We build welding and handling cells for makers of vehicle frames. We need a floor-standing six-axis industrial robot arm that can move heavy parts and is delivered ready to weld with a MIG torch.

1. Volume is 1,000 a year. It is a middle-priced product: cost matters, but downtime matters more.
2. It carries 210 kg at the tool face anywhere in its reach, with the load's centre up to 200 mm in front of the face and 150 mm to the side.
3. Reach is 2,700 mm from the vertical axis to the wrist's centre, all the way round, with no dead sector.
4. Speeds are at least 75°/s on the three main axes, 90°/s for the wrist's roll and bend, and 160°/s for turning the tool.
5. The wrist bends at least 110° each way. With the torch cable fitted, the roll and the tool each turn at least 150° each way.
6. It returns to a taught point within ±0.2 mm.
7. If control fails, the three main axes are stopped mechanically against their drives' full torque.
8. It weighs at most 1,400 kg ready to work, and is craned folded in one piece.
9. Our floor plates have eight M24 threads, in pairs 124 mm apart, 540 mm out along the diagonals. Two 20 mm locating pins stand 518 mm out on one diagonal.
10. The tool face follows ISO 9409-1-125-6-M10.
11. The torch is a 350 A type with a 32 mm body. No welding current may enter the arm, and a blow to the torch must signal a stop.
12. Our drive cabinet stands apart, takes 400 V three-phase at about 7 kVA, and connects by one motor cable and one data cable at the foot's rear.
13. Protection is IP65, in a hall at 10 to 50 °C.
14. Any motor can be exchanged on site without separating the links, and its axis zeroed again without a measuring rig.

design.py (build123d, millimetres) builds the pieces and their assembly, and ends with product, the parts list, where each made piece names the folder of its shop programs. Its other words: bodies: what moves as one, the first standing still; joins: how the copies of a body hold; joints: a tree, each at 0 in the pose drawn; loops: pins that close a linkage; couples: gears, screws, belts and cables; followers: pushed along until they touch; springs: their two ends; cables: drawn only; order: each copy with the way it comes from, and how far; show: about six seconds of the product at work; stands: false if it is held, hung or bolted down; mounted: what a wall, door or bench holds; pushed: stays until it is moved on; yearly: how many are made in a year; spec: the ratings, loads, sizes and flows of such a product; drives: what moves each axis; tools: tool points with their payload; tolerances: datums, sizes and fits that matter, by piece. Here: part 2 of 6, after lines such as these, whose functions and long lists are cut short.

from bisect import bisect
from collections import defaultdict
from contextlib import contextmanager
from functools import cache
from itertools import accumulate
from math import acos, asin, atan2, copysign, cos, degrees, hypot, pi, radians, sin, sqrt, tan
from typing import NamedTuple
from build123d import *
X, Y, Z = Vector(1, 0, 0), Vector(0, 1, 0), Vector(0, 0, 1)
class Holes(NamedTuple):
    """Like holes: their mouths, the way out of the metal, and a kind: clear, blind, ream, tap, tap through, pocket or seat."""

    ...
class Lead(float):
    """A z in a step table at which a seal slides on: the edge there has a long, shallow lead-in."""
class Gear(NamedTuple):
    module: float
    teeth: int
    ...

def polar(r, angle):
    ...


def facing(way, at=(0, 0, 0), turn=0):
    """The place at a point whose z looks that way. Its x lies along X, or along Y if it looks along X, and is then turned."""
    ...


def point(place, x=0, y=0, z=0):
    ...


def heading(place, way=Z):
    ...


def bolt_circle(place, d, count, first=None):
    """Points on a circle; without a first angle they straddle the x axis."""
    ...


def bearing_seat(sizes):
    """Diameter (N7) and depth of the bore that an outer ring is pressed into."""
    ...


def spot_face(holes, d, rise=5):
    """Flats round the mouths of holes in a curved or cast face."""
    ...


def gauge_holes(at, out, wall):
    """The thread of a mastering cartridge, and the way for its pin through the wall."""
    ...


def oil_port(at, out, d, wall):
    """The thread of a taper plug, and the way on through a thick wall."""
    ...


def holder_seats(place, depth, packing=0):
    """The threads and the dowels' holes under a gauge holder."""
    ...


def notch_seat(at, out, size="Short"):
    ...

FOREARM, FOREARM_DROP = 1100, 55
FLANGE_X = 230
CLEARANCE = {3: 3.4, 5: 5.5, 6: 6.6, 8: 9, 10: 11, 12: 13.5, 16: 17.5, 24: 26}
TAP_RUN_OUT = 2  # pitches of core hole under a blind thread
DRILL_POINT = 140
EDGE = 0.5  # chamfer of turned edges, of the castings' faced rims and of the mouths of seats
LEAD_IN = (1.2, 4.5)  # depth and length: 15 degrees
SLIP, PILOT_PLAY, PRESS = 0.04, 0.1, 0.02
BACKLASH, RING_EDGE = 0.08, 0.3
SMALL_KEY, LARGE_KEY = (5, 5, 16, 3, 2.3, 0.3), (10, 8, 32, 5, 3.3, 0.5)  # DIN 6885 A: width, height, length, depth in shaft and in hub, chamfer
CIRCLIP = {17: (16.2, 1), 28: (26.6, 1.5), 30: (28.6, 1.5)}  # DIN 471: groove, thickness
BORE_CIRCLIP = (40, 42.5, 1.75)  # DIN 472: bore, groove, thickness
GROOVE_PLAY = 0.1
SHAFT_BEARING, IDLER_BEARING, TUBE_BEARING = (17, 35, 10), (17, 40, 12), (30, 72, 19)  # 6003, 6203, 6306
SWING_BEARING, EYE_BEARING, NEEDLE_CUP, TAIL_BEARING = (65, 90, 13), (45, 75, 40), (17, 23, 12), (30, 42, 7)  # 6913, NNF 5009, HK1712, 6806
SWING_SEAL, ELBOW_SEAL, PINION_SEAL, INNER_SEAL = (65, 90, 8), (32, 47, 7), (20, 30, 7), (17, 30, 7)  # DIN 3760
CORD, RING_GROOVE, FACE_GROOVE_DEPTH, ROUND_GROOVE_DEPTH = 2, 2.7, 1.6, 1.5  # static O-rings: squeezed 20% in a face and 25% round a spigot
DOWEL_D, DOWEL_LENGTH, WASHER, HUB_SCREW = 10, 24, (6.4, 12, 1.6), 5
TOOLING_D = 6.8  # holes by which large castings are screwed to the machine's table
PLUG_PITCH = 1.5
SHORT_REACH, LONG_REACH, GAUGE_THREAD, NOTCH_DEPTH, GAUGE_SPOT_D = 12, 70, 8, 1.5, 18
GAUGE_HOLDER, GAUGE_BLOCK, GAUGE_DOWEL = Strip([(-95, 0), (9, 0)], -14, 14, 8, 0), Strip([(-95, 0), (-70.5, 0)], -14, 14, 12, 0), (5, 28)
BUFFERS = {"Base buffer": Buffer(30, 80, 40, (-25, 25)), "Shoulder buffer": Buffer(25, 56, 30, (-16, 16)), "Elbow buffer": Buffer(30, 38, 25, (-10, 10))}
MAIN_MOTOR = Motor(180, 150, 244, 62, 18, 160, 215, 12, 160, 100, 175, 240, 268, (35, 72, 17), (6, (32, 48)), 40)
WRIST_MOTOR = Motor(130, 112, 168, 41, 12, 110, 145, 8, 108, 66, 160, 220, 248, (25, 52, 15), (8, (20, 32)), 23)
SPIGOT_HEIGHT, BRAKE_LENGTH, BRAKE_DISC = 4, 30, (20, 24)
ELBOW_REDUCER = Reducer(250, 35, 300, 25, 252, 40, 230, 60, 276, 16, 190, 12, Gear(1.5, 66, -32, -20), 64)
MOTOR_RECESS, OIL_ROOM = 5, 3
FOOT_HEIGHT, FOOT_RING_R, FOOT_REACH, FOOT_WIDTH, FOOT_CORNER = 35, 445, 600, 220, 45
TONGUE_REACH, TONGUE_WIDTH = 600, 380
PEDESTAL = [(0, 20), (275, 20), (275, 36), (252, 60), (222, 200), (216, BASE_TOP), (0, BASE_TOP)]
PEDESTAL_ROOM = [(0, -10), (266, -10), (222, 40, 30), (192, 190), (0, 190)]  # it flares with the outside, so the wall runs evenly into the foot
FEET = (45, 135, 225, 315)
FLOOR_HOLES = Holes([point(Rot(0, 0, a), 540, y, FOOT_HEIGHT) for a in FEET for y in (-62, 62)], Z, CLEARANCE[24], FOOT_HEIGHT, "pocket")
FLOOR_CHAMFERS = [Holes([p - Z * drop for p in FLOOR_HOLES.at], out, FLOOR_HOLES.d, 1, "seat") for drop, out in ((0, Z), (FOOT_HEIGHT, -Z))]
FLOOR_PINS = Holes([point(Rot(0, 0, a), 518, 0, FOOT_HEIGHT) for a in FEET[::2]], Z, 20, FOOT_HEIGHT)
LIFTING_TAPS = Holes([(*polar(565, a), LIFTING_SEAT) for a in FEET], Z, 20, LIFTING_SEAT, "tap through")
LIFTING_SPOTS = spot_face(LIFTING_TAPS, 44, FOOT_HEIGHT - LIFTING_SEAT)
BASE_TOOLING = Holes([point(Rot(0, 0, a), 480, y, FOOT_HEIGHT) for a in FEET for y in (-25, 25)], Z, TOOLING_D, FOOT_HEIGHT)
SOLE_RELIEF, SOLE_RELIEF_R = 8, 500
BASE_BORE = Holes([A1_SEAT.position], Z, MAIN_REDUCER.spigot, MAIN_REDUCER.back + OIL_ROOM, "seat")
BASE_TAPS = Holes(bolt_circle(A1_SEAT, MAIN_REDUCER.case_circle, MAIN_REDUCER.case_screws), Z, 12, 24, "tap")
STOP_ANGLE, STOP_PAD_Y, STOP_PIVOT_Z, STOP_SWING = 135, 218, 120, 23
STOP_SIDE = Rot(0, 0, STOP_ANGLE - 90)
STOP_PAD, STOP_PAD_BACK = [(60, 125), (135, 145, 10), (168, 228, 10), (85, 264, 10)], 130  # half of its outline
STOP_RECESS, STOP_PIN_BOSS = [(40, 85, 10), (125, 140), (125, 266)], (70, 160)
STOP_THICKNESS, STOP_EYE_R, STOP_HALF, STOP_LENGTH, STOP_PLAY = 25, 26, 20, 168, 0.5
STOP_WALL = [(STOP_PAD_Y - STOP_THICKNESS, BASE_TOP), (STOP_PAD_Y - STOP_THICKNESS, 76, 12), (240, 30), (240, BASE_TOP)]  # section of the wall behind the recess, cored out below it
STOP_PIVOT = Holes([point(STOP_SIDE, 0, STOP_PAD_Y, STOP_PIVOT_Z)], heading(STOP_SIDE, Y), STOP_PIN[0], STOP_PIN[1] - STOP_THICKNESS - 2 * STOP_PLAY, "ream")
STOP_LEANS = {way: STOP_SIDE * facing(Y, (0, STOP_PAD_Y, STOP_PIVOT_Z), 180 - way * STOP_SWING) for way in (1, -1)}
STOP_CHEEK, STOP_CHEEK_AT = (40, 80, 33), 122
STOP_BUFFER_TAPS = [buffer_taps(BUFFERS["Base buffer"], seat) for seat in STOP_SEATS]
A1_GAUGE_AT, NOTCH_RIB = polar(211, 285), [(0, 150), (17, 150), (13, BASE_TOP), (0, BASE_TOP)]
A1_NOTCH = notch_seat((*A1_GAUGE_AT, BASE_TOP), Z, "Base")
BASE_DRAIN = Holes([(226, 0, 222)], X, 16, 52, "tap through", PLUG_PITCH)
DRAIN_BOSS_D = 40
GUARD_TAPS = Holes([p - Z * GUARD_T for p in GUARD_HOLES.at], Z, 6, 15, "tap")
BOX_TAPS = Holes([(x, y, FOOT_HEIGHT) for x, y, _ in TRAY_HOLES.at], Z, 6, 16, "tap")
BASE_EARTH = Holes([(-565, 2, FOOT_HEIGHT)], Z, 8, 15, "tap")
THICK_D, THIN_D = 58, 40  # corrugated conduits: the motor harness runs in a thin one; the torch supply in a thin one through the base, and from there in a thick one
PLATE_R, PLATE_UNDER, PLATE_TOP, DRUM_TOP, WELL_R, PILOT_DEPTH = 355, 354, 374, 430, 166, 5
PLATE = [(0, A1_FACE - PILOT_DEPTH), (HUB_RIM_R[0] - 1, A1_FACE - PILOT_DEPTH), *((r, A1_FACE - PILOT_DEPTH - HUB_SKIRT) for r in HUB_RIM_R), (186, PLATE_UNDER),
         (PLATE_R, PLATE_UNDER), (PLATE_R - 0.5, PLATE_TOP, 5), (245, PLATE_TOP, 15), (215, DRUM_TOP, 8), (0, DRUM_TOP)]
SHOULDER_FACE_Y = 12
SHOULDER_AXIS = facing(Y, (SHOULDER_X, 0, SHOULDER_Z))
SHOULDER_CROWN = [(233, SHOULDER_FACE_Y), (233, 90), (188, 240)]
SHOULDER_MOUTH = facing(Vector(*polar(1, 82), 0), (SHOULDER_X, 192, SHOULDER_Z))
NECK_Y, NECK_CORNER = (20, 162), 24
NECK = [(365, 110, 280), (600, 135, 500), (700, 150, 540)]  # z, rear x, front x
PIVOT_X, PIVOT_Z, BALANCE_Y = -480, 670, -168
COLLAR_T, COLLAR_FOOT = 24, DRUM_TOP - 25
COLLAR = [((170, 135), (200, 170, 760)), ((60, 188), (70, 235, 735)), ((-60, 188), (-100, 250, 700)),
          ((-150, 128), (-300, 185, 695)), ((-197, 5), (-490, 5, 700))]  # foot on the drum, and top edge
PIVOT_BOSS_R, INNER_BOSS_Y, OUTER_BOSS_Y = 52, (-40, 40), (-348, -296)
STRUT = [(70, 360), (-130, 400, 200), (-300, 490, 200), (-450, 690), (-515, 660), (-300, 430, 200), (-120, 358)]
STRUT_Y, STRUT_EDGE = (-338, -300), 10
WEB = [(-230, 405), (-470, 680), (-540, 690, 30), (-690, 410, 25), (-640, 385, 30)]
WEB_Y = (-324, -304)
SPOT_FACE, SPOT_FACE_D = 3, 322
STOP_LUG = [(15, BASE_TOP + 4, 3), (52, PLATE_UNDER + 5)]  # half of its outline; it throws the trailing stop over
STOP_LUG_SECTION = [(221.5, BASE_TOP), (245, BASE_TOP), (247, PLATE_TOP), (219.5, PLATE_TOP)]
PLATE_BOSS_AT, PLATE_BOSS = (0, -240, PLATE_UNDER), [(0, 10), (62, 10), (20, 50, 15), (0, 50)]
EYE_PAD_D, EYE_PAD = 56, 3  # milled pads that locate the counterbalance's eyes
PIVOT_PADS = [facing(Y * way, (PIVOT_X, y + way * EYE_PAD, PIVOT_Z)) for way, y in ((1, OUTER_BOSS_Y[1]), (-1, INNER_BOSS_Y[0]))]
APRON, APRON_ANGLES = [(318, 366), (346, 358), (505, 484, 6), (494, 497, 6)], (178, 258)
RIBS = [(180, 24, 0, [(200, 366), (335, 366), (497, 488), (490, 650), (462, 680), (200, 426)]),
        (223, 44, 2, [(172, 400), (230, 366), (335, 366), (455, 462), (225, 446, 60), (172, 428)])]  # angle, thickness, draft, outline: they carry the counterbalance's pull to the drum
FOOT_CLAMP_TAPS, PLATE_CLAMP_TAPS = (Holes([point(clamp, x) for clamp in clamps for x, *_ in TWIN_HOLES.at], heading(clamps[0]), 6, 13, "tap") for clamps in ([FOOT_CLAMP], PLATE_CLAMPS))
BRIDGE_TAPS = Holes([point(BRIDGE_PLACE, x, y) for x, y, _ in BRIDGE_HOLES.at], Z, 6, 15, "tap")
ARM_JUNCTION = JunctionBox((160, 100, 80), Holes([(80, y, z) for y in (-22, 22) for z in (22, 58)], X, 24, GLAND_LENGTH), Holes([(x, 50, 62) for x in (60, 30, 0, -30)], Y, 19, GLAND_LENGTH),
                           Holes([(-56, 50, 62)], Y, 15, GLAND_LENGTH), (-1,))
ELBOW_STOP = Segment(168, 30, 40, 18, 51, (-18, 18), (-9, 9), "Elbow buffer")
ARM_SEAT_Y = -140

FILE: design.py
# ---- Arm
ARM_REAR, ARM_FRONT, ARM_R, ARM_WALL, ARM_END_WALL, ARM_FRONT_WALL = -190, 592, 102, 12, 22, 30
ARM = [(ARM_REAR, -272, 162, 104, 104, 4), (-90, -272, 160, 116, 116, 3.4), (20, -256, 142, 120, 120, 3), (120, -230, 104, 116, 116, 2.7),
       (220, -204, 74, 110, 110, 2.4), (380, -172, 54, 103, 103, 2.1), (500, -160, 48, 102, 102, 2), (ARM_FRONT, -157, 47, ARM_R, ARM_R, 2)]
A3_SEAT = facing(-Y, (0, ARM_SEAT_Y, 0))
ARM_BARREL = [(0, ARM_SEAT_Y), (153, ARM_SEAT_Y), (157, 0), (154, 30, 20), (105, 55), (0, 55)]
ELBOW_MOTOR_Y = 125
ELBOW_MOTOR_SEAT = facing(-Y, (0, ELBOW_MOTOR_Y, 0), -90)
MOTOR_BOSS = [(0, ELBOW_MOTOR_Y), (126, ELBOW_MOTOR_Y), (134, 20), (0, 20)]
ARM_FLOOR_Y, MOTOR_WALL_Y = -80, 92  # inner faces behind the reducer and the motor
FEEDING_RIB, FEEDING_RIB_X = [(ARM_FLOOR_Y - 5, 145), (ARM_FLOOR_Y - 5, 113), (5, 116, 40), (MOTOR_WALL_Y + 5, 78), (MOTOR_WALL_Y + 5, 145)], (-20, 20)  # y and z: the motor's boss is fed through it as it freezes
ARM_BORE = Holes([A3_SEAT.position], -Y, ELBOW_REDUCER.spigot, ELBOW_REDUCER.back + OIL_ROOM, "seat")
ARM_TAPS = Holes(bolt_circle(A3_SEAT, ELBOW_REDUCER.case_circle, ELBOW_REDUCER.case_screws), -Y, 12, 28, "tap")
ELBOW_STOP_PLACE = A3_SEAT * Rot(0, 0, ELBOW_STOP.middle)
ELBOW_STOP_TAPS, ELBOW_STOP_DOWELS = ELBOW_STOP.seats(ELBOW_STOP_PLACE)
A3_NOTCH = notch_seat(point(ELBOW_STOP_PLACE, ELBOW_STOP.r), -Y, "Elbow")
STOP_LEDGE_R, STOP_LEDGE_DEPTH = 186, 60
ELBOW_MOTOR_BORE = Holes([ELBOW_MOTOR_SEAT.position], Y, MAIN_MOTOR.spigot, ELBOW_MOTOR_Y - MOTOR_WALL_Y, "seat")
ELBOW_MOTOR_TAPS = Holes(bolt_circle(ELBOW_MOTOR_SEAT, MAIN_MOTOR.circle, 4), Y, 12, 25, "tap")
ELBOW_SEAL_SEAT = Holes([(0, ARM_FLOOR_Y, 0)], Y, ELBOW_SEAL[1], ELBOW_SEAL[2], "seat")
ELBOW_SHAFT_HOLE = Holes([(0, ARM_FLOOR_Y, 0)], Y, 36, ARM_FLOOR_Y - ARM_SEAT_Y - ARM_BORE.depth, "pocket")
MOTOR_PITCH = 136
WRIST_MOTOR_SEATS = {axis: facing(X, (ARM_REAR, 0, k * MOTOR_PITCH - FOREARM_DROP)) for axis, k in (("A4", 1), ("A5", -1), ("A6", 0))}
WRIST_MOTOR_BORES = Holes([at.position for at in WRIST_MOTOR_SEATS.values()], -X, WRIST_MOTOR.spigot, 14, "seat")
MOTOR_WINDOW_D = 100
WRIST_MOTOR_TAPS = Holes([p for at in WRIST_MOTOR_SEATS.values() for p in bolt_circle(at, WRIST_MOTOR.circle, 4)], -X, 8, 15, "tap")
# The wrist is screwed on from inside the arm, before the drive shafts and motors go in. A long straight key reaches each screw
# through a plugged hole in the rear wall; in service a ratchet reaches them through the hand hole
WRIST_SCREW_R, WRIST_SCREW_ANGLES, WRIST_WASHER = 76, [side + a for a in (-30, 30, -60, 60) for side in (0, 180)], (13, 20, 2)  # about A4, from y; ISO 7092
WRIST_SCREWS = [polar(WRIST_SCREW_R, angle) for angle in WRIST_SCREW_ANGLES]
WRIST_DOWELS = [(-50, 0), (50, 0)]
ARM_FLANGE = ARM_FRONT_WALL - SPOT_FACE
ARM_FRONT_HOLES = Holes([(ARM_FRONT - ARM_FLANGE, y, z - FOREARM_DROP) for y, z in WRIST_SCREWS], -X, CLEARANCE[12], ARM_FLANGE)
ARM_FRONT_SPOTS = spot_face(ARM_FRONT_HOLES, WRIST_WASHER[1] + 1, SPOT_FACE)
KEY_HOLES = Holes([(ARM_REAR, y, z) for _, y, z in ARM_FRONT_HOLES.at], -X, 18, ARM_END_WALL, "tap through", PLUG_PITCH)
ARM_DOWELS = Holes([(ARM_FRONT, y, z - FOREARM_DROP) for y, z in WRIST_DOWELS], X, DOWEL_D, 13, "ream")
HAND_HOLE = Holes([(508, ARM_R + 4, -FOREARM_DROP)], Y, 90, 30, "seat")  # it reaches the drive shafts' front joints
HAND_BOSS_D, HAND_CAP = 112, (-12, (HAND_HOLE.d + 2, 0), (HAND_HOLE.d + 12, 3))
SHAFT_WINDOW = (52, 164, 25)
ARM_PAD, ARM_PAD_SIZE = (245, 0, 84), (64, 100)
# The bracket's wing holds both conduits 17 degrees above the arm's axis: at either end of A3's range they stay 42 degrees from the link arm's beam.
WING_X, WING_ROOT_Y, WING_ANGLE, WING_BEND_R, ARM_BRACKET_T = (270, 400), -55, 12, 8, 8
ARM_BRACKET = [(WING_X[0], WING_ROOT_Y), (WING_X[1], WING_ROOT_Y), (WING_X[1], -20), (316, 60), (316, 195), (208, 195), (208, -44), (WING_X[0], -44)]
WING = [(WING_X[0], 0), (WING_X[0], -166), (320, -166), (WING_X[1], -126), (WING_X[1], 0)]
WING_HINGE = Pos(0, WING_ROOT_Y, ARM_PAD[2] - WING_BEND_R)
WING_PLACE = WING_HINGE * Rot(WING_ANGLE, 0, 0) * Pos(0, 0, WING_BEND_R)
ARM_BRACKET_HOLES = Holes([(x, y, ARM_PAD[2] + ARM_BRACKET_T) for x in (234, 264) for y in (-28, 16)], Z, CLEARANCE[8], ARM_BRACKET_T)
ARM_PAD_TAPS = Holes([(x, y, ARM_PAD[2]) for x, y, _ in ARM_BRACKET_HOLES.at], Z, 8, 14, "tap")
THICK_CLAMP_TAPS, THIN_CLAMP_TAP = (Holes([point(WING_PLACE, x, y, ARM_BRACKET_T) for y in rows], heading(WING_PLACE), 8, ARM_BRACKET_T, "tap through")
                                    for x, rows in ((376, (-110, -40)), (295, (-150,))))
ARM_BOX = Pos(263, 110, ARM_PAD[2] + ARM_BRACKET_T) * Rot(0, 0, 90)
ARM_BOX_TAPS = Holes([point(ARM_BOX, x, y) for x, y, _ in ARM_JUNCTION.holes.at], Z, 6, ARM_BRACKET_T, "tap through")
# The wire feeder stands on the arm's far side: x along the arm, y down, z outward
FEEDER_SEAT, FEEDER, FEEDER_AT, FEEDER_FOOT, FEEDER_BOSS = facing(Y, (340, 120, -FOREARM_DROP)), (190, 105, 110), -78, (150, 70, 6), [(0, -24), (15, -24), (12, 0), (0, 0)]
FEEDER_HOLES = Holes([(x, y, FEEDER_FOOT[2]) for x in (-55, 55) for y in (-14, 22)], Z, CLEARANCE[8], FEEDER_FOOT[2])
FEEDER_TAPS = Holes([point(FEEDER_SEAT, x, y) for x, y, _ in FEEDER_HOLES.at], Y, 8, 16, "tap")
FEEDER_OUTLET, FEEDER_WIRE_INLET = (Holes([(way * FEEDER[0] / 2, FEEDER_AT + 20, 60)], X * way, d, 30) for way, d in ((1, 44), (-1, 18)))
FEEDER_SUPPLY, TORCH_CABLE_D = Holes([(55, FEEDER_AT - FEEDER[1] / 2, 50)], -Y, 36, 20), 22
ARM_PLUG = Holes([(0, -118, 152)], Z, 16, 29, "tap through", PLUG_PITCH)
ARM_EARTH = Holes([(0, ELBOW_MOTOR_Y, 108)], Y, 8, 17, "tap")
# Holes by which the arm housing is screwed to the machine's table: through both sides and both end walls. Taper plugs close those to the oil and to the open air
ARM_TOOLING_CIRCLE, TOOLING_SINK = (180, 4, 30), (14, 6)
ARM_TOOLING = Holes(bolt_circle(A3_SEAT * Pos(0, 0, -ARM_BORE.depth - TOOLING_SINK[1]), *ARM_TOOLING_CIRCLE), -Y, 8, ELBOW_SHAFT_HOLE.depth - TOOLING_SINK[1], "tap through", 1)
MOTOR_SIDE_TOOLING = Holes([(p.X, ELBOW_MOTOR_Y - TOOLING_SINK[1], p.Z) for p in ARM_TOOLING.at], Y, TOOLING_D, ELBOW_MOTOR_BORE.depth - TOOLING_SINK[1])
ARM_TOOLING_SINKS = [spot_face(holes, *TOOLING_SINK) for holes in (ARM_TOOLING, MOTOR_SIDE_TOOLING)]
REAR_TOOLING = Holes([(ARM_REAR, y, z - FOREARM_DROP) for y in (-14, 14) for z in (-MOTOR_PITCH / 2, MOTOR_PITCH / 2)], -X, 8, ARM_END_WALL, "tap through", 1)
FRONT_TOOLING = Holes([(ARM_FRONT, y, z - FOREARM_DROP) for y in (-40, 40) for z in (-16, 16)], X, TOOLING_D, ARM_FRONT_WALL)
CLAMP_WIDTH, CLAMP_WALL, CLAMP_FOOT, CLAMP_STUD = 24, 11, 17, 8  # a rib in each holder grips the conduit's corrugation
FERRULE = (THICK_D, THICK_D + 8, 26)  # it grips the thick conduit between its two holders
REDUCING_COUPLING = (-34, (THIN_D + 8, -CLAMP_WIDTH / 2), (THICK_D, CLAMP_WIDTH / 2), (THICK_D + 8, 38))
REDUCING_COUPLING_BORE = (-34, (THIN_D, -16), (THIN_D - 6, 18), (THICK_D, 38))


def holder_height(d):
    return CLAMP_FOOT + d / 2


# ---- Wrist: the origin is where A4, A5 and A6 meet
A4_FACE, FORK_RIM = -335, -339
HOUSING_FRONT, HOUSING_REAR, GEAR_ROOM_FLOOR = -401, ARM_FRONT - FOREARM, -464
A4_SEAT = facing(X, (HOUSING_FRONT, 0, 0))
ROLL_PILOT_D, ROLL_PILOT, ROLL_CARRIER_RING = 168, 6, 145
ROLL_CASE = (-ROLL_PILOT, (ROLL_PILOT_D - PILOT_PLAY, 0), (2 * ARM_R, 59))
ROLL_CARRIER_D, ROLL_CARRIER_CIRCLE, ROLL_CASE_CIRCLE, ROLL_SCREWS, ROLL_SLEEVE_D = 160, 126, 182, 12, 52
UNIT_BACK, UNIT_RACE = 7, (16, 34)  # back of a single-stage unit's carrier, and its cross-roller race
ROLL_CASE_TAPS = Holes(bolt_circle(Pos(), ROLL_CASE_CIRCLE, ROLL_SCREWS), -Z, 8, 20)
ROLL_FILLER = Holes([(*polar(ARM_R, 195), 30)], Vector(*polar(1, 195)), 8, 11, fine=1)
ROLL_CARRIER_HOLES = Holes(bolt_circle(Pos(0, 0, UNIT_BACK), ROLL_CARRIER_CIRCLE, ROLL_SCREWS), -Z, CLEARANCE[10], A4_FACE - HOUSING_FRONT - UNIT_BACK)
ROLL_RATIO, WRIST_RATIO = 141, 89
ROLL_WHEEL, TUBE_GEAR, WRIST_GEAR = Gear(2, 34, -33, -17), Gear(2, 34, 2, 18), Gear(2, 22, 4, 20)
INPUT_OFFSET = ROLL_WHEEL.radius + WRIST_GEAR.radius
GEAR_ROOM = (90, 164)
SHAFT_D, HUB_D, COLLAR_D, TUBE_SEAT_D = 17, 25, 21, 28
SHAFT_SEAT = SHAFT_D + PRESS / 2  # k5: tight in a bearing, a transition fit in a keyed hub
WRIST_PINION = (-26, (HUB_D, -24), (30, WRIST_GEAR.start), (WRIST_GEAR.tip, WRIST_GEAR.end), (HUB_D, 26))
PINION_X = GEAR_ROOM_FLOOR - WRIST_PINION[0]
PINION_SHAFT = (-529, (SHAFT_SEAT, HOUSING_REAR + SHAFT_BEARING[2]), (PINION_SEAL[0], GEAR_ROOM_FLOOR - SHAFT_BEARING[2]), (SHAFT_SEAT, -408))
SLEEVE_KEY_X = HOUSING_REAR - 11
HOUSING_PILOT = Holes([A4_SEAT.position], X, ROLL_PILOT_D, ROLL_PILOT + 1, "seat")
HOUSING_BACK = facing(-X, (HOUSING_REAR, 0, 0))
ROLL_WASHER = (8.4, 15, 1.6)  # ISO 7092, between the aluminium and the heads of the A4 case's screws
HOUSING_SINKS = Holes(bolt_circle(HOUSING_BACK, ROLL_CASE_CIRCLE, ROLL_SCREWS), -X, ROLL_WASHER[1] + 1, 43, "pocket")
HOUSING_HOLES = Holes(HOUSING_SINKS.at, -X, CLEARANCE[8], HOUSING_FRONT - HOUSING_REAR)
HOUSING_TAPS = Holes([(HOUSING_REAR, y, z) for y, z in WRIST_SCREWS], -X, 12, 29, "tap")
HOUSING_DOWELS = Holes([(HOUSING_REAR, y, z) for y, z in WRIST_DOWELS], -X, DOWEL_D, 12, "ream")
HOUSING_BORES = Holes([(HOUSING_REAR, 0, k * INPUT_OFFSET) for k in (1, 0, -1)], -X, 25, GEAR_ROOM_FLOOR - HOUSING_REAR, "pocket")
HOUSING_REAR_SEATS = Holes(HOUSING_BORES.at, -X, *bearing_seat(SHAFT_BEARING), "seat")
HOUSING_SEAL_SEATS = Holes([(x + SHAFT_BEARING[2], y, z) for x, y, z in HOUSING_BORES.at], -X, PINION_SEAL[1], PINION_SEAL[2] + 2, "seat")
HOUSING_FRONT_SEATS = Holes([(GEAR_ROOM_FLOOR, y, z) for _, y, z in HOUSING_BORES.at], X, *bearing_seat(SHAFT_BEARING), "seat")
HOUSING_PLUG = Holes([(-435, 0, 1 - ARM_R)], -Z, 16, 21, "tap through", PLUG_PITCH)
A4_GAUGE_X, A4_HOLDER_SUNK, A4_HOLDER_THREAD = -331, 1, 12
A4_HOLDER = Pos(A4_GAUGE_X, 0, ARM_R - A4_HOLDER_SUNK + GAUGE_BLOCK.t)
A4_HOLDER_TAPS, A4_HOLDER_DOWELS = holder_seats(A4_HOLDER, A4_HOLDER_THREAD, GAUGE_BLOCK.t)
A4_HOLDER_FLAT = Holes([(HOUSING_FRONT - 12, 0, ARM_R)], Z, 40, A4_HOLDER_SUNK, "pocket")
# Each drive shaft has a universal joint at both ends, with its yokes in one plane, so that the wrist turns evenly; A4's and A5's bend by 6.6 degrees.
YOKE_D, YOKE_HUB, JOINT_CENTRE, YOKE_GAP, YOKE_EAR, TRUNNION_D, CROSS_D = 36, 24, 38, 22, 18, 10, 14
END_FLOAT = 3  # of the rear yoke on the motor's spline
YOKE_LIFT = WRIST_MOTOR.shaft[0] + END_FLOAT
STRAIGHT_SPAN = ARM_FRONT - ARM_REAR - YOKE_LIFT - 2 * JOINT_CENTRE  # between the two joints' centres
SLANTED_SPAN = hypot(STRAIGHT_SPAN, MOTOR_PITCH - INPUT_OFFSET)
DRIVE_SHAFT_D, DRIVE_SHAFT_END, DRIVE_SHAFT_KEY = 28, 16, 27  # whirls at 7,000 rpm; A6 runs it at 4,800
STRAIGHT_SHAFT, SLANTED_SHAFT = ((DRIVE_SHAFT_END, (SHAFT_SEAT, JOINT_CENTRE), (DRIVE_SHAFT_D, span - JOINT_CENTRE), (SHAFT_SEAT, span - DRIVE_SHAFT_END)) for span in (STRAIGHT_SPAN, SLANTED_SPAN))
SHAFT_GUIDE = (SPIGOT_HEIGHT + 1, (WRIST_MOTOR.spigot + 3 * PRESS, WRIST_MOTOR_BORES.depth), (48, YOKE_LIFT + YOKE_HUB))  # it carries the rear yoke while the motor is off
SHAFT_GUIDE_BORE = (SHAFT_GUIDE[0], (YOKE_D + 1, Lead(SHAFT_GUIDE[-1][1])))
MITRE_MODULE, MITRE_TEETH, MITRE_TOE, MITRE_BACK, MITRE_KEY, MITRE_HUB_D = 2.5, 24, 0.74, 46, 35, 42
CHEEK_GAP, CHEEK_SEAT, CHEEK_FLOOR, CHEEK_RIM, COVER_DEPTH, COVER_HEIGHT = 92, 89, 105, 120, 18, 24
GEAR_SEAT = 114
CHEEK_PINION, IDLER, CHEEK_WHEEL = Gear(2, 34, 2, 18), Gear(2, 39, 2, 18), Gear(2, 60, 2, 18)
GEAR_END = GEAR_SEAT + CHEEK_WHEEL.end
GEAR_KEY = (GEAR_SEAT + GEAR_END) / 2
IDLER_X = [-CHEEK_WHEEL.radius - k * IDLER.radius for k in (1, 3)]
FLANGE_APEX, BEND_APEX = (x - IDLER.radius - CHEEK_PINION.radius for x in IDLER_X)
CHEEKS = {1: FLANGE_APEX, -1: BEND_APEX}  # side in y: where its gear train starts
BEND_SIDE = -1
CHEEK_R, POCKET_R, COVER_SCREW_R = (86, 63), (66, 46), (77, 55)  # about A5, and about the first gear
COVER_RING_R, COVER_CORD, COVER_GROOVE, COVER_GROOVE_DEPTH = (69, 49), 2.5, 3, 2
COVER_CROWN, COVER_SCREW_SEAT = [(0, 0), (9, 1.5), (18, 7), (COVER_HEIGHT, 17)], 7  # height, and how far the edge has drawn in
SCALLOP_D, SCALLOP_OFFSET, SCALLOP_FLOOR, COVER_SPOT_D = 22, 4.5, 8.5, 11
COVER_PORTS, COVER_BOSS_R = Holes([(-48, y, COVER_HEIGHT) for y in (-52, 52)], Z, 10, 10, "tap through", 1), 10
CHEEK_PAD_D, THROAT_R, SCOOP_R, SCOOP_ANGLE = 140, 103, 91, 128
FORK = [(FORK_RIM, -102, 102, 102, 102, 2), (-300, -102, 102, 107, 113, 2.3), (-240, -101, 101, 114, 116, 2.9), (-170, -99, 99, 116, 116, 3.8),
        (-90, -94, 94, 116, 116, 5), (-4, -86, 86, 116, 116, 6)]
FORK_WALL, FORK_ROOM_HALF, FORK_BOSS_D = 16, 82, 90
FORK_ROOM = [(-305, -110), (-219, -110), (-133, 0, 25), (-219, 110), (-305, 110)]
CARTRIDGE_D, CARTRIDGE_CIRCLE, CARTRIDGE_FLANGE, CARTRIDGE_RING_Z = SWING_BEARING[0], 77, 5, 98
SHIM_T, SHIM_BORE = 0.5, CARTRIDGE_D + 0.4  # under each cartridge; chosen from 0.3 to 0.7 to set the mitre gears' contact and backlash
CARTRIDGE = (Lead(MITRE_BACK), (CARTRIDGE_D - PRESS, CHEEK_FLOOR + SHIM_T), (88, CHEEK_FLOOR + CARTRIDGE_FLANGE), (46, GEAR_SEAT))
BEARING_STATIONS = (MITRE_BACK, GEAR_SEAT - SHAFT_BEARING[2])
CARTRIDGE_BORE = (MITRE_BACK, (SHAFT_BEARING[1] - PRESS, MITRE_BACK + SHAFT_BEARING[2]), (25, BEARING_STATIONS[1]), (SHAFT_BEARING[1] - PRESS, GEAR_SEAT))
CARTRIDGE_HOLES = Holes(bolt_circle(Pos(0, 0, CHEEK_FLOOR + CARTRIDGE_FLANGE), CARTRIDGE_CIRCLE, 4), Z, CLEARANCE[5], CARTRIDGE_FLANGE)
BEVEL_SHAFT = (24, (SHAFT_SEAT, MITRE_BACK + SHAFT_BEARING[2]), (COLLAR_D, BEARING_STATIONS[1]), (SHAFT_SEAT, GEAR_END + 4))
FLANGE_SHAFT, FLANGE_SHAFT_KEY = (*BEVEL_SHAFT[:3], (SHAFT_SEAT, 124), (SHAFT_D - SLIP, 180)), 166
BEND_SHAFT, BEND_SHAFT_KEY, BEND_SHAFT_CLIP = (34, (SHAFT_SEAT, CHEEK_SEAT - 2), (COLLAR_D, GEAR_SEAT), (SHAFT_SEAT, GEAR_END + 4)), 70, 38
TUBE_BEARING_X, TUBE_WHEEL_X, TUBE_NOSE = A4_FACE + TUBE_BEARING[2], -440, -236
BEND_TUBE = (-462, (TUBE_SEAT_D - SLIP, TUBE_WHEEL_X), (TAIL_BEARING[0] - PRESS, -341), (TUBE_BEARING[0] + PRESS / 2, TUBE_BEARING_X), (36, BEND_APEX - MITRE_BACK),
             (TUBE_SEAT_D + PRESS, -273), (27.5, TUBE_NOSE))
BEND_TUBE_BORE = (-462, (18, TUBE_NOSE - NEEDLE_CUP[2]), (NEEDLE_CUP[1] - 2 * PRESS, TUBE_NOSE))
TUBE_KEYS = (TUBE_WHEEL_X - 9, BEND_APEX - MITRE_KEY)
INNER_SHAFT = (-529, (SHAFT_SEAT, FLANGE_APEX - 24))
INNER_KEYS = (SLEEVE_KEY_X, FLANGE_APEX - MITRE_KEY)
IDLER_SEAT = GEAR_END - IDLER_BEARING[2]
IDLER_BLANK = (IDLER.start, (IDLER.tip, IDLER.end), (50, IDLER.end + 4))
IDLER_BORE = (IDLER.start, (35, IDLER.end - IDLER_BEARING[2]), (IDLER_BEARING[1] - PRESS, IDLER_BLANK[-1][1]))
IDLER_GROOVE = (BORE_CIRCLIP[1], IDLER.end, IDLER.end + BORE_CIRCLIP[2] + GROOVE_PLAY)  # an idler's bearing lies between a shoulder and a circlip
IDLER_PIN = (CHEEK_FLOOR - 3.5, (16 - PRESS, CHEEK_FLOOR), (24, IDLER_SEAT), (SHAFT_SEAT, GEAR_END + 4))
IDLER_SCREW_SEAT = 128
IDLER_PIN_BORE = (IDLER_PIN[0], (CLEARANCE[6], IDLER_SCREW_SEAT), (11, GEAR_END + 4))
WRIST_CASE_D, WRIST_CASE, WRIST_FACE, WRIST_CARRIER_D, WRIST_SLEEVE_D = 172, 50, 54, 136, 36
WRIST_CASE_CIRCLE, WRIST_CARRIER_CIRCLE, WRIST_SCREW_SEAT, WRIST_PILOT_D, WRIST_PILOT = 154, 105, 41, 120, 3
WRIST_RING, FLANGE_RING = 125, 62  # O-rings outside and inside the carrier's screws


def carrier_points(place, dowels=False):
    """Of the twelve places on a wrist reducer's carrier, two take dowels and ten take screws."""
    return [p for k, p in enumerate(bolt_circle(place, WRIST_CARRIER_CIRCLE, 12)) if (k % 6 == 2) == dowels]


def case_points(place):
    """The screws of a wrist reducer's case: twelve places, less the two on its x axis."""
    return [p for k, p in enumerate(bolt_circle(place, WRIST_CASE_CIRCLE, 12, 0)) if k % 6]


def cheek_place(side, x=0, y=0, turn=0):
    return facing(Y * side, (x, side * y, 0), turn)


def cover_screws(apex):
    """x and y of a cheek cover's screws: round both ends and along both sides."""
    big, small = COVER_SCREW_R
    rows = round(-apex / 50)
    along = [(apex * k / rows, side * (big + (small - big) * k / rows)) for k in range(rows + 1) for side in (1, -1)]
    return along + [polar(big, a) for a in (-54, -18, 18, 54)] + [(apex + x, y) for x, y in (polar(small, a) for a in (150, 210))]


WRIST_CASE_SINKS = Holes(case_points(Pos(0, 0, WRIST_CASE)), Z, 14, WRIST_CASE - WRIST_SCREW_SEAT)
WRIST_CASE_HOLES = Holes(WRIST_CASE_SINKS.at, Z, CLEARANCE[8], WRIST_CASE)
WRIST_OIL_WAYS = Holes(bolt_circle(Pos(), 62, 4, 0), -Z, 14, UNIT_BACK)  # the unit shares the oil of the room behind it
WRIST_CARRIER_TAPS = Holes(carrier_points(Pos(0, 0, WRIST_FACE)), Z, 10, 17)
WRIST_CARRIER_DOWELS = Holes(carrier_points(Pos(0, 0, WRIST_FACE), True), Z, DOWEL_D + SLIP / 2, DOWEL_LENGTH / 2)  # F7: the pins slip in, and no press force passes the unit's bearing
FORK_PILOT = Holes([(FORK_RIM, 0, 0)], -X, ROLL_CARRIER_D, A4_FACE - FORK_RIM, "seat")
FORK_TAPS = Holes(bolt_circle(facing(X, (A4_FACE, 0, 0)), ROLL_CARRIER_CIRCLE, ROLL_SCREWS), -X, 10, 23, "tap")
FORK_TUNNEL = Holes([(A4_FACE, 0, 0)], -X, 68, FLANGE_APEX - 20 - A4_FACE, "pocket")
FORK_BEARING_SEAT = Holes([(A4_FACE, 0, 0)], -X, *bearing_seat(TUBE_BEARING), "seat")
BEND_SHAFT_HOLE = Holes([(0, BEND_SIDE * CHEEK_FLOOR, 0)], Y * BEND_SIDE, 25, CHEEK_FLOOR - CHEEK_SEAT)
SCOOP_WAYS = [Vector(sin(radians(SCOOP_ANGLE)), 0, -side * cos(radians(SCOOP_ANGLE))) for side in (1, -1)]
PAD_ALONG, PAD_SUNK, PAD_BOSS = 126, 4, (22, 25)  # a boss in the oil room keeps each buffer's thread blind
PAD_TAPS = [Holes([way * -(SCOOP_R + PAD_SUNK) + Vector(cos(radians(SCOOP_ANGLE)), 0, side * sin(radians(SCOOP_ANGLE))) * PAD_ALONG], way, 8, 15, "tap") for way, side in zip(SCOOP_WAYS, (1, -1))]
FILLERS = [Holes([(-275, 0, side * FORK[0][2])], Z * side, 18, FORK_WALL + 2, "tap through", PLUG_PITCH) for side in (1, -1)]
A4_NOTCH = notch_seat((A4_GAUGE_X, 0, FORK[0][2]), Z, "Roll")
A5_GAUGE_R, CHEEK_EAR_R, CHEEK_EAR_Y = 97, 11, (CHEEK_GAP, 105)
A5_GAUGE = gauge_holes((A5_GAUGE_R, CHEEK_EAR_Y[1] - SPOT_FACE, 0), Y, CHEEK_EAR_Y[1] - SPOT_FACE - CHEEK_GAP)
A5_GAUGE_SPOT = spot_face(A5_GAUGE[0], GAUGE_SPOT_D, SPOT_FACE)


def cheek_holes(side):
    """All that is bored, drilled and tapped in one cheek of the fork, from outside."""
    out, wall = Y * side, CHEEK_FLOOR - CHEEK_SEAT
    first, last = cheek_place(side, CHEEKS[side], CHEEK_FLOOR), cheek_place(side, 0, CHEEK_FLOOR)
    idlers = [(x, side * CHEEK_FLOOR, 0) for x in IDLER_X if x > CHEEKS[side]]
    holes = [Holes([first.position], out, CARTRIDGE_D, CHEEK_FLOOR - 14, "seat"), Holes(idlers, out, 16, 4, "seat"), Holes(idlers, out, 6, wall, "tap"),
             Holes([(x, side * CHEEK_RIM, z) for x, z in cover_screws(CHEEKS[side])], out, 6, 15, "tap")]
    if side == BEND_SIDE:
        return holes + [Holes(bolt_circle(first, CARTRIDGE_CIRCLE, 4), out, 5, 10, "tap"),
                        Holes(carrier_points(last), out, CLEARANCE[10], wall), Holes(carrier_points(last, True), out, DOWEL_D, wall, "ream")]
    return holes + [Holes([p for at in (first, last) for p in bolt_circle(at, CARTRIDGE_CIRCLE, 4)], out, 5, 10, "tap"), Holes([last.position], out, CARTRIDGE_D, wall, "seat")]


SWING_R, SWING_HALF, NOSE_X = 99, 87, 144
SWING_BARREL = [(0, -SWING_HALF), (SWING_R - 4, -SWING_HALF), (SWING_R + 1, 0, 600), (SWING_R - 4, SWING_HALF), (0, SWING_HALF)]
SWING_NOSE = [(0, 20), (80, 20), (82, 112, 20), (86, 124, 4), (86, NOSE_X), (0, NOSE_X)]
NOSE_CHAMFER = [(SWING_NOSE[-2][0] - EDGE + r, z) for r, z in ((-1, 1), (5, -5), (5, 1))]
A5_SEAT, A6_SEAT = cheek_place(BEND_SIDE, 0, CHEEK_SEAT - WRIST_FACE), facing(X, (NOSE_X, 0, 0))

SWING_REDUCER_SEAT = Holes([Y * BEND_SIDE * SWING_HALF], Y * BEND_SIDE, WRIST_CASE_D, SWING_HALF - CHEEK_SEAT + WRIST_FACE, "seat")
SWING_TAPS, NOSE_TAPS = (Holes(case_points(at), heading(at), 8, 22, "tap") for at in (A5_SEAT, A6_SEAT))
SWING_BEARING_SEAT = Holes([Y * -BEND_SIDE * SWING_HALF], Y * -BEND_SIDE, SWING_BEARING[1] - PRESS, 22, "seat")
SWING_TUNNEL_D = 80
NOSE_POCKET = Holes([(NOSE_X + WRIST_PILOT - EDGE, 0, 0)], X, 92, NOSE_X + WRIST_PILOT - EDGE - CHEEK_FLOOR, "pocket")
NOSE_BORE = Holes([(CHEEK_FLOOR, 0, 0)], X, CARTRIDGE_D, CHEEK_FLOOR - 18, "seat")
NOSE_CARTRIDGE_TAPS = Holes(bolt_circle(facing(X, NOSE_BORE.at[0]), CARTRIDGE_CIRCLE, 4), X, 5, 10, "tap")
NOSE_PAD = (80, NOSE_X, 32)  # from and to in x, and width: it carries A5's reference pin and A6's gauge holder
A5_NOTCH = notch_seat((A5_GAUGE_R, SWING_HALF, 0), Y)
A6_HOLDER, A6_HOLDER_THREAD = facing(Y, (214, SWING_HALF, 0)), 14
A6_HOLDER_TAPS, A6_HOLDER_DOWELS = holder_seats(A6_HOLDER, A6_HOLDER_THREAD)
# Each gear room of the wrist has two plugs, opposite each other: the lower drains it and the upper vents it; it is filled until oil stands at a plug that A4 has turned level.
BARREL_PORTS = [oil_port(Vector(0, 15, side * (SWING_R + 0.5)), Z * side, 18, SWING_R + 2 - SWING_TUNNEL_D / 2) for side in (1, -1)]
NOSE_PORTS = [oil_port(X * 133 + way * SWING_NOSE[-2][0], way, 10, SWING_NOSE[-2][0] + 1 - NOSE_POCKET.d / 2) for way in (Vector(0, *polar(side, 75)) for side in (1, -1))]

# ---- Tool flange to ISO 9409-1-125-6-M10 (z = 0 is its face), and the torch
FLANGE_D, FLANGE_CIRCLE, FLANGE_RECESS_D = 160, 125, 80
FLANGE_BACK = NOSE_X + WRIST_FACE - FLANGE_X
FLANGE = (FLANGE_BACK - 3, (FLANGE_D, 0))
FLANGE_RECESSES = ((FLANGE_BACK - 3, (WRIST_CARRIER_D, FLANGE_BACK)), (-8, (FLANGE_RECESS_D, 0)))
FLANGE_TAPS = Holes(bolt_circle(Pos(), FLANGE_CIRCLE, 6), Z, 10, 17, "tap")
FLANGE_PIN = Holes([(FLANGE_CIRCLE / 2, 0, 0)], Z, DOWEL_D, 12, "ream")
FLANGE_SINKS = Holes(carrier_points(Pos()), Z, 17, 14, "pocket")
FLANGE_HOLES = Holes(FLANGE_SINKS.at, Z, CLEARANCE[10], -FLANGE_BACK)
FLANGE_DOWELS = Holes(carrier_points(Pos(), True), Z, DOWEL_D, -FLANGE_BACK, "ream")
A6_NOTCH = notch_seat((FLANGE_D / 2, 0, A6_HOLDER.position.X - FLANGE_X), X)
ADAPTER_T = 17  # of laminate: it insulates the torch from the robot, and the sensor's screws don't reach through it
ADAPTER = (-6, (FLANGE_RECESS_D - SLIP, 0), (166, ADAPTER_T))
ADAPTER_SINKS = Holes([p + Z * ADAPTER_T for p in FLANGE_TAPS.at], Z, 21, 12.5, "pocket")
ADAPTER_WASHER = (10.5, 20, 2)  # ISO 7089
ADAPTER_HOLES = Holes(ADAPTER_SINKS.at, Z, CLEARANCE[10], ADAPTER_T)
ADAPTER_PIN = Holes([(FLANGE_CIRCLE / 2, 0, ADAPTER_T)], Z, DOWEL_D, ADAPTER_T, "ream")
SENSOR, SENSOR_BAR = (ADAPTER_T, (74, 22), (50, 40), (42, 44)), (52, 30, 54)
ADAPTER_TAPS = Holes(bolt_circle(Pos(0, 0, ADAPTER_T), 62, 4), Z, 5, 13, "tap")
HOLDER_X, HOLDER_WIDTH, HOLDER_T, HOLDER_CORNER, TORCH_D, TORCH_OFFSET = (-26, 176), 44, 28, 12, 32, 150
HOLDER_SCREWS = [(-17, 0), (17, 0)]
SENSOR_HOLES = Holes([p + Z * (SENSOR[1][1] - ADAPTER_T) for p in ADAPTER_TAPS.at], Z, CLEARANCE[5], SENSOR[1][1] - ADAPTER_T)
SENSOR_TAPS = Holes([(x, y, SENSOR_BAR[2]) for x, y in HOLDER_SCREWS], Z, 5, 10)
HOLDER_HOLES = Holes([(x, y, HOLDER_T) for x, y in HOLDER_SCREWS], Z, CLEARANCE[5], HOLDER_T)
HOLDER_BORE = Holes([(TORCH_OFFSET, 0, HOLDER_T)], Z, TORCH_D, HOLDER_T, "seat")
HOLDER_TAPS = Holes([(HOLDER_X[1], 0, HOLDER_T / 2)], X, 8, 12, "tap through")
# A pilot locates and a pin clocks the sensor on the adapter and the holder on the sensor; the torch stops on its collar, which a third pin clocks
TOOL_PILOT, TOOL_PIN, TORCH_COLLAR = (16, 3), (4, 10), (20, 6, 24, 5)  # the collar: its radius, its lug's, how far that stands out, and its thickness
ADAPTER_PILOT, HOLDER_PILOT = (Holes([(0, 0, z)], out, TOOL_PILOT[0], TOOL_PILOT[1] + 1, "seat") for z, out in ((ADAPTER_T, Z), (0, -Z)))
ADAPTER_CLOCK, HOLDER_CLOCK, TORCH_CLOCK = (Holes([at], out, TOOL_PIN[0], 6, "ream") for at, out in (((31, 0, ADAPTER_T), Z), ((19, 9, 0), -Z), ((TORCH_OFFSET - TORCH_COLLAR[2], 0, HOLDER_T), Z)))
SENSOR_SOCKET = Holes([(23, 0, 31)], X, 10, 16)
TORCH_BODY, TORCH_NECK_D, TORCH_BEND_R, TORCH_BEND, TORCH_REACH, TORCH_NOZZLE = (-30, 72), 18, 90, 45, 175, 70


# ---- Sketches and features that many pieces share
def outline(corners):
    """A polygon; a corner with a third number is rounded to that radius."""
    with BuildSketch() as sketch:
        with BuildLine():
            Polyline([c[:2] for c in corners], close=True)
        make_face()
        for x, y, radius in (c for c in corners if len(c) == 3):
            fillet(sketch.vertices().sort_by_distance((x, y, 0))[0], radius)
    return sketch.sketch.face()


def symmetric(corners):
    """The polygon of which these corners are the +x half."""
    return outline(corners + [(-x, *rest) for x, *rest in corners[::-1]])


def spun(corners, place=Pos()):
    """The solid that a polygon of (radius, z) sweeps about the z of a place."""
    return place * Solid.revolve(Plane.XZ * outline(corners), 360, Axis.Z)


def prism(face, plane, start, end):
    return Solid.extrude(plane.offset(start) * face, plane.z_dir * (end - start))


def across(face, y0, y1):
    """A face drawn in (x, z), carried from y0 to y1."""
    return prism(face, Plane.XZ, -y0, -y1)


def rod(d, start, end, place=Pos()):
    return place * Solid.make_cylinder(d / 2, abs(end - start), Plane.XY.offset(min(start, end)))


def rounded(width, height, radius, at=(0, 0)):
    with BuildSketch() as sketch:
        RectangleRounded(width, height, radius)
    return Pos(*at) * sketch.sketch.face()


def pear(r0, r1, x1):
    """Two circles, at the origin and at x1 behind it, and the tangents between them."""
    angle = degrees(acos((r0 - r1) / x1))
    (xa, ya), (xb, yb) = polar(r0, angle), polar(r1, angle)
    with BuildSketch() as sketch:
        with BuildLine():
            ThreePointArc((xa, -ya), (r0, 0), (xa, ya))
            Line((xa, ya), (x1 + xb, yb))
            ThreePointArc((x1 + xb, yb), (x1 - r1, 0), (x1 + xb, -yb))
            Line((x1 + xb, -yb), (xa, -ya))
        make_face()
    return sketch.sketch.face()


def sector(r0, r1, span):
    with BuildSketch() as sketch:
        with BuildLine():
            inner, outer = (ThreePointArc(polar(r, -span / 2), (r, 0), polar(r, span / 2)) for r in (r0, r1))
            Line(inner @ 0, outer @ 0)
            Line(inner @ 1, outer @ 1)
        make_face()
    return sketch.sketch.face()


def step_line(steps, inside=False, open_ends=(True, True)):
    """(radius, z) along a step table, with a chamfer on each edge that stands out."""
    sign, line, start = (-1 if inside else 1), [], steps[0]
    radii = [d / 2 for d, _ in steps[1:]]
    for k, (r, (_, end)) in enumerate(zip(radii, steps[1:])):
        (first, first_run), (last, last_run) = (LEAD_IN if isinstance(z, Lead) else (EDGE, EDGE) for z in (start, end))
        before = min(first, sign * (r - radii[k - 1])) if k else first * open_ends[0]
        after = min(last, sign * (r - radii[k + 1])) if k + 1 < len(radii) else last * open_ends[1]
        line += [(r - sign * before, start), (r, start + first_run)] if before > 0 else [(r, start)]
        line += [(r, end - last_run), (r - sign * after, end)] if after > 0 else [(r, end)]
        start = end
    return [p for p, q in zip(line, [None] + line) if q is None or hypot(p[0] - q[0], p[1] - q[1]) > 1e-6]


def turn(steps, *bores):
    """Revolves a step table in the part that is being built, and takes its bores out."""
    start, end = steps[0], steps[-1][1]
    revolve(Plane.XZ * outline([(0, start), *step_line(steps), (0, end)]), Axis.Z)
    for bore in bores:
        line = step_line(bore, True, (bore[0] <= start, bore[-1][1] >= end))
        revolve(Plane.XZ * outline([(0, bore[0]), *line, (0, bore[-1][1])]), Axis.Z, mode=Mode.SUBTRACT)


def hole_section(holes):
    """Half the section of one hole, from 1 above its mouth. Threads are plain, at the major diameter."""
    r, depth = holes.d / 2, holes.depth
    tip = lambda radius, z: [(radius, z), (0, z - radius / tan(radians(DRILL_POINT / 2)))]
    mouth = [(0, 1), (r + EDGE, 1), (r + EDGE, 0), (r, -EDGE)] if holes.kind in ("seat", "ream") else [(0, 1), (r, 1)]
    if holes.kind == "tap":
        core = r - holes.pitch / 2
        return mouth + [(r, -depth), (core, -depth)] + tip(core, -depth - TAP_RUN_OUT * holes.pitch)
    if holes.kind == "ream":
        return mouth + [(r, -depth), (r - 0.1, -depth), (r - 0.1, -depth - 1), (0, -depth - 1)]
    return mouth + [(r, -depth), (0, -depth)]


def drill(*patterns):
    """Cuts patterns of holes in the part that is being built."""
    for holes in patterns:
        cutter = spun(hole_section(holes))
        add([facing(holes.out, at) * cutter for at in holes.at], mode=Mode.SUBTRACT)


def key_seats(d, *stations, key=SMALL_KEY):
    """Closed keyways on the +x side of a shaft."""
    width, height, length, depth = key[:4]
    with BuildSketch() as slot:
        SlotOverall(length, width, rotation=90)
    for z in stations:
        extrude(Plane.YZ.offset(round(d) / 2 - depth) * Pos(0, z) * slot.sketch, height, mode=Mode.SUBTRACT)


def keyway(d, start, end, key=SMALL_KEY):
    """The keyway on the +x side of a bore."""
    with Locations((0, 0, start)):
        Box(d / 2 + key[4], key[0], end - start, align=(Align.MIN, Align.CENTER, Align.MIN), mode=Mode.SUBTRACT)


def circlip_groove(d, face, way=1):
    """Diameter, start and end of the groove for a circlip that lies against a face."""
    return (CIRCLIP[d][0], *sorted((face, face + way * (CIRCLIP[d][1] + GROOVE_PLAY))))


def groove(d, start, end):
    revolve(Plane.XZ * outline([(d / 2, start), (d, start), (d, end), (d / 2, end)]), Axis.Z, mode=Mode.SUBTRACT)


def round_groove(d, z):
    """Diameter, start and end of an O-ring's groove round a spigot."""
    return d - 2 * ROUND_GROOVE_DEPTH, z - RING_GROOVE / 2, z + RING_GROOVE / 2


def face_groove(bore, z):
    """Cuts the groove for an O-ring in the face at z."""
    with BuildSketch(Plane.XZ) as section, Locations(((bore + CORD) / 2, z)):
        Rectangle(RING_GROOVE, 2 * FACE_GROOVE_DEPTH)
    revolve(section.sketch, Axis.Z, mode=Mode.SUBTRACT)


def flank(module, teeth):
    """(radius, half the tooth's angle) from root to tip of a 20 degree involute."""
    pitch = module * teeth / 2
    base = pitch * cos(radians(20))
    involute = lambda r: tan(acos(base / max(r, base))) - acos(base / max(r, base))
    half = (pi * module / 2 - BACKLASH) / 2 / pitch + involute(pitch)
    return [(r, degrees(half - involute(r))) for r in (pitch + module * k for k in (-1.25, -0.85, -0.45, 0, 0.5, 1))]


def cut_teeth(gear):
    """Cuts the gaps of a spur gear in its blank; a tooth stands on +x."""
    side, pitch = flank(gear.module, gear.teeth), 360 / gear.teeth
    with BuildSketch() as gap:
        with BuildLine():
            first, second = Spline([polar(r, a) for r, a in side]), Spline([polar(r, pitch - a) for r, a in side])
            Line(first @ 0, second @ 0)
            Polyline(first @ 1, polar(gear.tip / 2 + gear.module, pitch / 2), second @ 1)
        make_face()
    cutter = prism(gap.sketch.face(), Plane.XY, gear.start, gear.end)
    add([Rot(0, 0, k * pitch) * cutter for k in range(gear.teeth)], mode=Mode.SUBTRACT)


def hex_socket(flats, top, depth):
    with BuildSketch(Plane.XY.offset(top)) as hexagon:
        RegularPolygon(flats / 2, 6, major_radius=False)
    extrude(hexagon.sketch, -depth, mode=Mode.SUBTRACT)


def strip_section(strip, *radii):
    """The section of a sheet with square bends; the first of them may have radii of their own."""
    path = [Vector(*p) for p in strip.path]
    ways = [(b - a).normalized() for a, b in zip(path, path[1:])]
    ups = [Z.cross(way) * strip.t for way in ways]
    under, over = [strip.path[0]], [tuple(path[0] + ups[0])[:2]]
    for k in range(1, len(ways)):
        rises = ways[k - 1].cross(ways[k]).Z > 0
        r = radii[k - 1] if k <= len(radii) else strip.r
        under.append((*strip.path[k], r + strip.t * rises))
        over.append((*tuple(path[k] + ups[k - 1] + ups[k])[:2], r + strip.t * (not rises)))
    return outline(under + [strip.path[-1], tuple(path[-1] + ups[-1])[:2]] + over[::-1])


def evenly(rows, count=14):
    """Rows at even steps of x, on curves that pass through the given rows and never overshoot them."""
    rates = [[(v - u) / (b[0] - a[0]) for u, v in zip(a, b)] for a, b in zip(rows, rows[1:])]
    slopes = [rates[0], *([2 * p * q / (p + q) if p * q > 0 else 0 for p, q in zip(a, b)] for a, b in zip(rates, rates[1:])), rates[-1]]
    out = []
    for i in range(count):
        x = rows[0][0] + (rows[-1][0] - rows[0][0]) * i / (count - 1)
        k = min(bisect([row[0] for row in rows], x), len(rows) - 1) - 1
        h = rows[k + 1][0] - rows[k][0]
        t = (x - rows[k][0]) / h
        out.append([(1 + 2 * t) * (1 - t) ** 2 * a + t * (1 - t) ** 2 * h * p + t * t * (3 - 2 * t) * b + t * t * (t - 1) * h * q
                    for a, b, p, q in zip(rows[k], rows[k + 1], slopes[k], slopes[k + 1])])
    return out


def oval_section(x, low, high, left, right, fullness):
    """A section across x that is parted at y = 0, with draft to both sides. Fullness 2 is an ellipse, 6 nearly a square."""
    middle, half, edges = (low + high) / 2, (high - low) / 2, []
    for width in (left, -right):
        lean = tan(radians(1.5)) * abs(width)
        turns = [k * pi / 400 for k in range(401)]
        rise = [sin(t) ** (2 / fullness) if 0 < k < 400 else 0 for k, t in enumerate(turns)]
        fine = [Vector(x, width * r, middle + (half - lean * r) * copysign(abs(cos(t)) ** (2 / fullness), cos(t))) for t, r in zip(turns, rise)]
        run = [0, *accumulate((b - a).length for a, b in zip(fine, fine[1:]))]
        spots = [(bisect(run, run[-1] * k / 12) - 1, run[-1] * k / 12) for k in range(1, 12)]
        points = [fine[0], *(fine[i] + (fine[i + 1] - fine[i]) * ((s - run[i]) / (run[i + 1] - run[i])) for i, s in spots), fine[-1]]
        ways = [Vector(0, way * width, -lean).normalized() * (run[-1] / 12) for way in (1, -1)]
        edges.append(Edge.make_spline(points, ways, parameters=list(range(13)), scale=False))
    return Wire(edges)


def oval_body(rows, wall=0):
    """A smooth solid through rows of (x, low z, high z, width to +y, width to -y, fullness); with a wall, the room inside it."""
    return Solid.make_loft([oval_section(x, low + wall, high - wall, left - wall, right - wall, n) for x, low, high, left, right, n in evenly(rows)])


def oval_chamfer(row, out):
    """What a chamfer takes off the end of an oval body; out is the way along x that this end looks."""
    x, low, high, left, right, fullness = row
    bevel = Solid.make_loft([oval_section(x + out * (inset - EDGE), low + inset, high - inset, left - inset, right - inset, fullness) for inset in (-3 * EDGE, 3 * EDGE)], True)
    return slab(*sorted((x - 3 * out * EDGE, x + out * EDGE))) - bevel


def end_rim(body, way):
    """The outline of the flat face that lies furthest along a direction."""
    return body.faces().filter_by(Plane((0, 0, 0), z_dir=way)).sort_by(Axis((0, 0, 0), way))[-1].outer_wire()


def slab(x0, x1, reach=1200):
    return Solid.make_box(x1 - x0, reach, reach, Plane((x0, -reach / 2, -reach / 2)))


# ---- Castings: each has its outer body, the rooms that cores leave in it, and what is machined
@cache
def base_body():
    with BuildPart() as body:
        with BuildSketch() as foot:
            Circle(FOOT_RING_R)
            with PolarLocations(FOOT_REACH / 2, len(FEET), FEET[0]):
                RectangleRounded(FOOT_REACH, FOOT_WIDTH, FOOT_CORNER)
            with Locations((-TONGUE_REACH / 2, 0)):
                RectangleRounded(TONGUE_REACH, TONGUE_WIDTH, FOOT_CORNER / 2)
        extrude(amount=FOOT_HEIGHT, taper=2)
        revolve(Plane.XZ * outline(PEDESTAL), Axis.Z)
        add(STOP_SIDE * across(symmetric(STOP_RECESS), STOP_PAD_Y, PEDESTAL[1][0]), mode=Mode.SUBTRACT)
        add(STOP_SIDE * across(symmetric(STOP_PAD), STOP_PAD_BACK, STOP_PAD_Y))
        extrude([lean * rounded(*STOP_CHEEK[:2], 4, (way * (STOP_HALF + BUFFERS["Base buffer"].height + STOP_CHEEK[0] / 2), STOP_CHEEK_AT)) for way, lean in STOP_LEANS.items()],
                STOP_CHEEK[2], dir=STOP_PIVOT.out)
        add(spun(NOTCH_RIB, Pos(A1_GAUGE_AT)))
        add(rod(DRAIN_BOSS_D, -30, 0, facing(X, BASE_DRAIN.at[0])))
    return body.part


def base_rooms():
    pin_boss = rod(*STOP_PIN_BOSS, STOP_PAD_Y, STOP_SIDE * facing(Y, (0, 0, STOP_PIVOT_Z)))
    wall = STOP_SIDE * prism(outline(STOP_WALL), Plane.YZ, -PEDESTAL[1][0], PEDESTAL[1][0])
    return [spun(PEDESTAL_ROOM) - wall - pin_boss, spun([(0, -10), (SOLE_RELIEF_R + 4, -10), (SOLE_RELIEF_R + 4, -4), (SOLE_RELIEF_R - SOLE_RELIEF, SOLE_RELIEF), (0, SOLE_RELIEF)])]


BASE_HOLES = [BASE_BORE, BASE_TAPS, FLOOR_HOLES, *FLOOR_CHAMFERS, FLOOR_PINS, LIFTING_SPOTS, LIFTING_TAPS, BASE_TOOLING, GUARD_TAPS, BOX_TAPS, BASE_EARTH,
              FOOT_CLAMP_TAPS, BRIDGE_TAPS, STOP_PIVOT, *STOP_BUFFER_TAPS, BASE_DRAIN, A1_NOTCH]


def make_base_frame():
    with BuildPart() as base:
        add(base_body())
        split(bisect_by=Plane.XY.offset(EDGE))
        extrude(base.faces().sort_by(Axis.Z)[0], EDGE, taper=45)  # the sole's chamfer
        add(base_rooms(), mode=Mode.SUBTRACT)
        drill(*BASE_HOLES)
    return base.part


def collar_wall():
    """The wall that flares from the drum round the motor to the counterbalance's pivot."""
    feet, tops = [Vector(*foot, COLLAR_FOOT) for foot, _ in COLLAR], [Vector(top) for _, top in COLLAR]
    sections = []
    for foot, top in zip(feet, tops):
        rise = (top - foot).normalized()
        along = Vector(foot.X, foot.Y).cross(rise).normalized()
        sections.append((Plane((foot + top) / 2, x_dir=rise, z_dir=along) * rounded((top - foot).length, COLLAR_T, 10)).outer_wire())
    return Solid.make_loft(sections)


def column_rib(angle, t, draft, corners):
    lean = (PIVOT_Z + PIVOT_BOSS_R - PLATE_UNDER) * tan(radians(draft))
    with BuildPart() as rib:
        extrude(Plane.YZ * symmetric([(t / 2, PLATE_UNDER), (t / 2 - lean, PIVOT_Z + PIVOT_BOSS_R)]), 2 * PLATE_R, dir=X)
        add(across(outline(corners), -t, t), mode=Mode.INTERSECT)
    return Rot(0, 0, angle) * rib.part


@cache
def column_body():
    with BuildPart() as shoulder:
        with BuildSketch(Plane.XZ) as crown:
            with BuildLine():
                arc = ThreePointArc(*SHOULDER_CROWN)
                Polyline(arc @ 1, (0, SHOULDER_CROWN[2][1]), (0, SHOULDER_FACE_Y), arc @ 0)
            make_face()
        add(SHOULDER_AXIS * revolve(axis=Axis.Z, mode=Mode.PRIVATE))
        loft([Pos(0, 0, z) * rounded(front - rear, NECK_Y[1] - NECK_Y[0], NECK_CORNER, ((front + rear) / 2, sum(NECK_Y) / 2)) for z, rear, front in NECK], ruled=True)
        split(bisect_by=Plane(SHOULDER_MOUTH), keep=Keep.BOTTOM)
    with BuildPart() as strut:
        add(across(outline(STRUT), *STRUT_Y))
        fillet([edge for side in strut.faces().filter_by(Plane.XZ) for edge in side.edges() if edge.center().Z > PLATE_UNDER + 10], STRUT_EDGE)
    with BuildPart() as apron:
        revolve(Rot(0, 0, APRON_ANGLES[0]) * (Plane.XZ * outline(APRON)), Axis.Z, APRON_ANGLES[1] - APRON_ANGLES[0])
        split(bisect_by=Plane((0, sum(WEB_Y) / 2, 0), z_dir=Y), keep=Keep.TOP)
    with BuildPart() as lug:
        extrude(Plane.YZ * symmetric(STOP_LUG), PLATE_R, dir=X)
        add(spun(STOP_LUG_SECTION, Rot(0, 0, 180)), mode=Mode.INTERSECT)
    with BuildPart() as body:
        revolve(Plane.XZ * outline(PLATE), Axis.Z)
        add(apron.part)
        add(shoulder.part)
        add(collar_wall())
        add(strut.part)
        add(across(outline(WEB), *WEB_Y))
        add([rod(2 * PIVOT_BOSS_R, *span, facing(Y, (PIVOT_X, 0, PIVOT_Z))) for span in (INNER_BOSS_Y, OUTER_BOSS_Y)])
        add([column_rib(*rib) for rib in RIBS])
        add([rod(EYE_PAD_D, -EYE_PAD, 0, pad) for pad in PIVOT_PADS])
        add(spun(PLATE_BOSS, Pos(PLATE_BOSS_AT)))
        add(Rot(0, 0, STOP_ANGLE + 180) * lug.part)
    return body.part
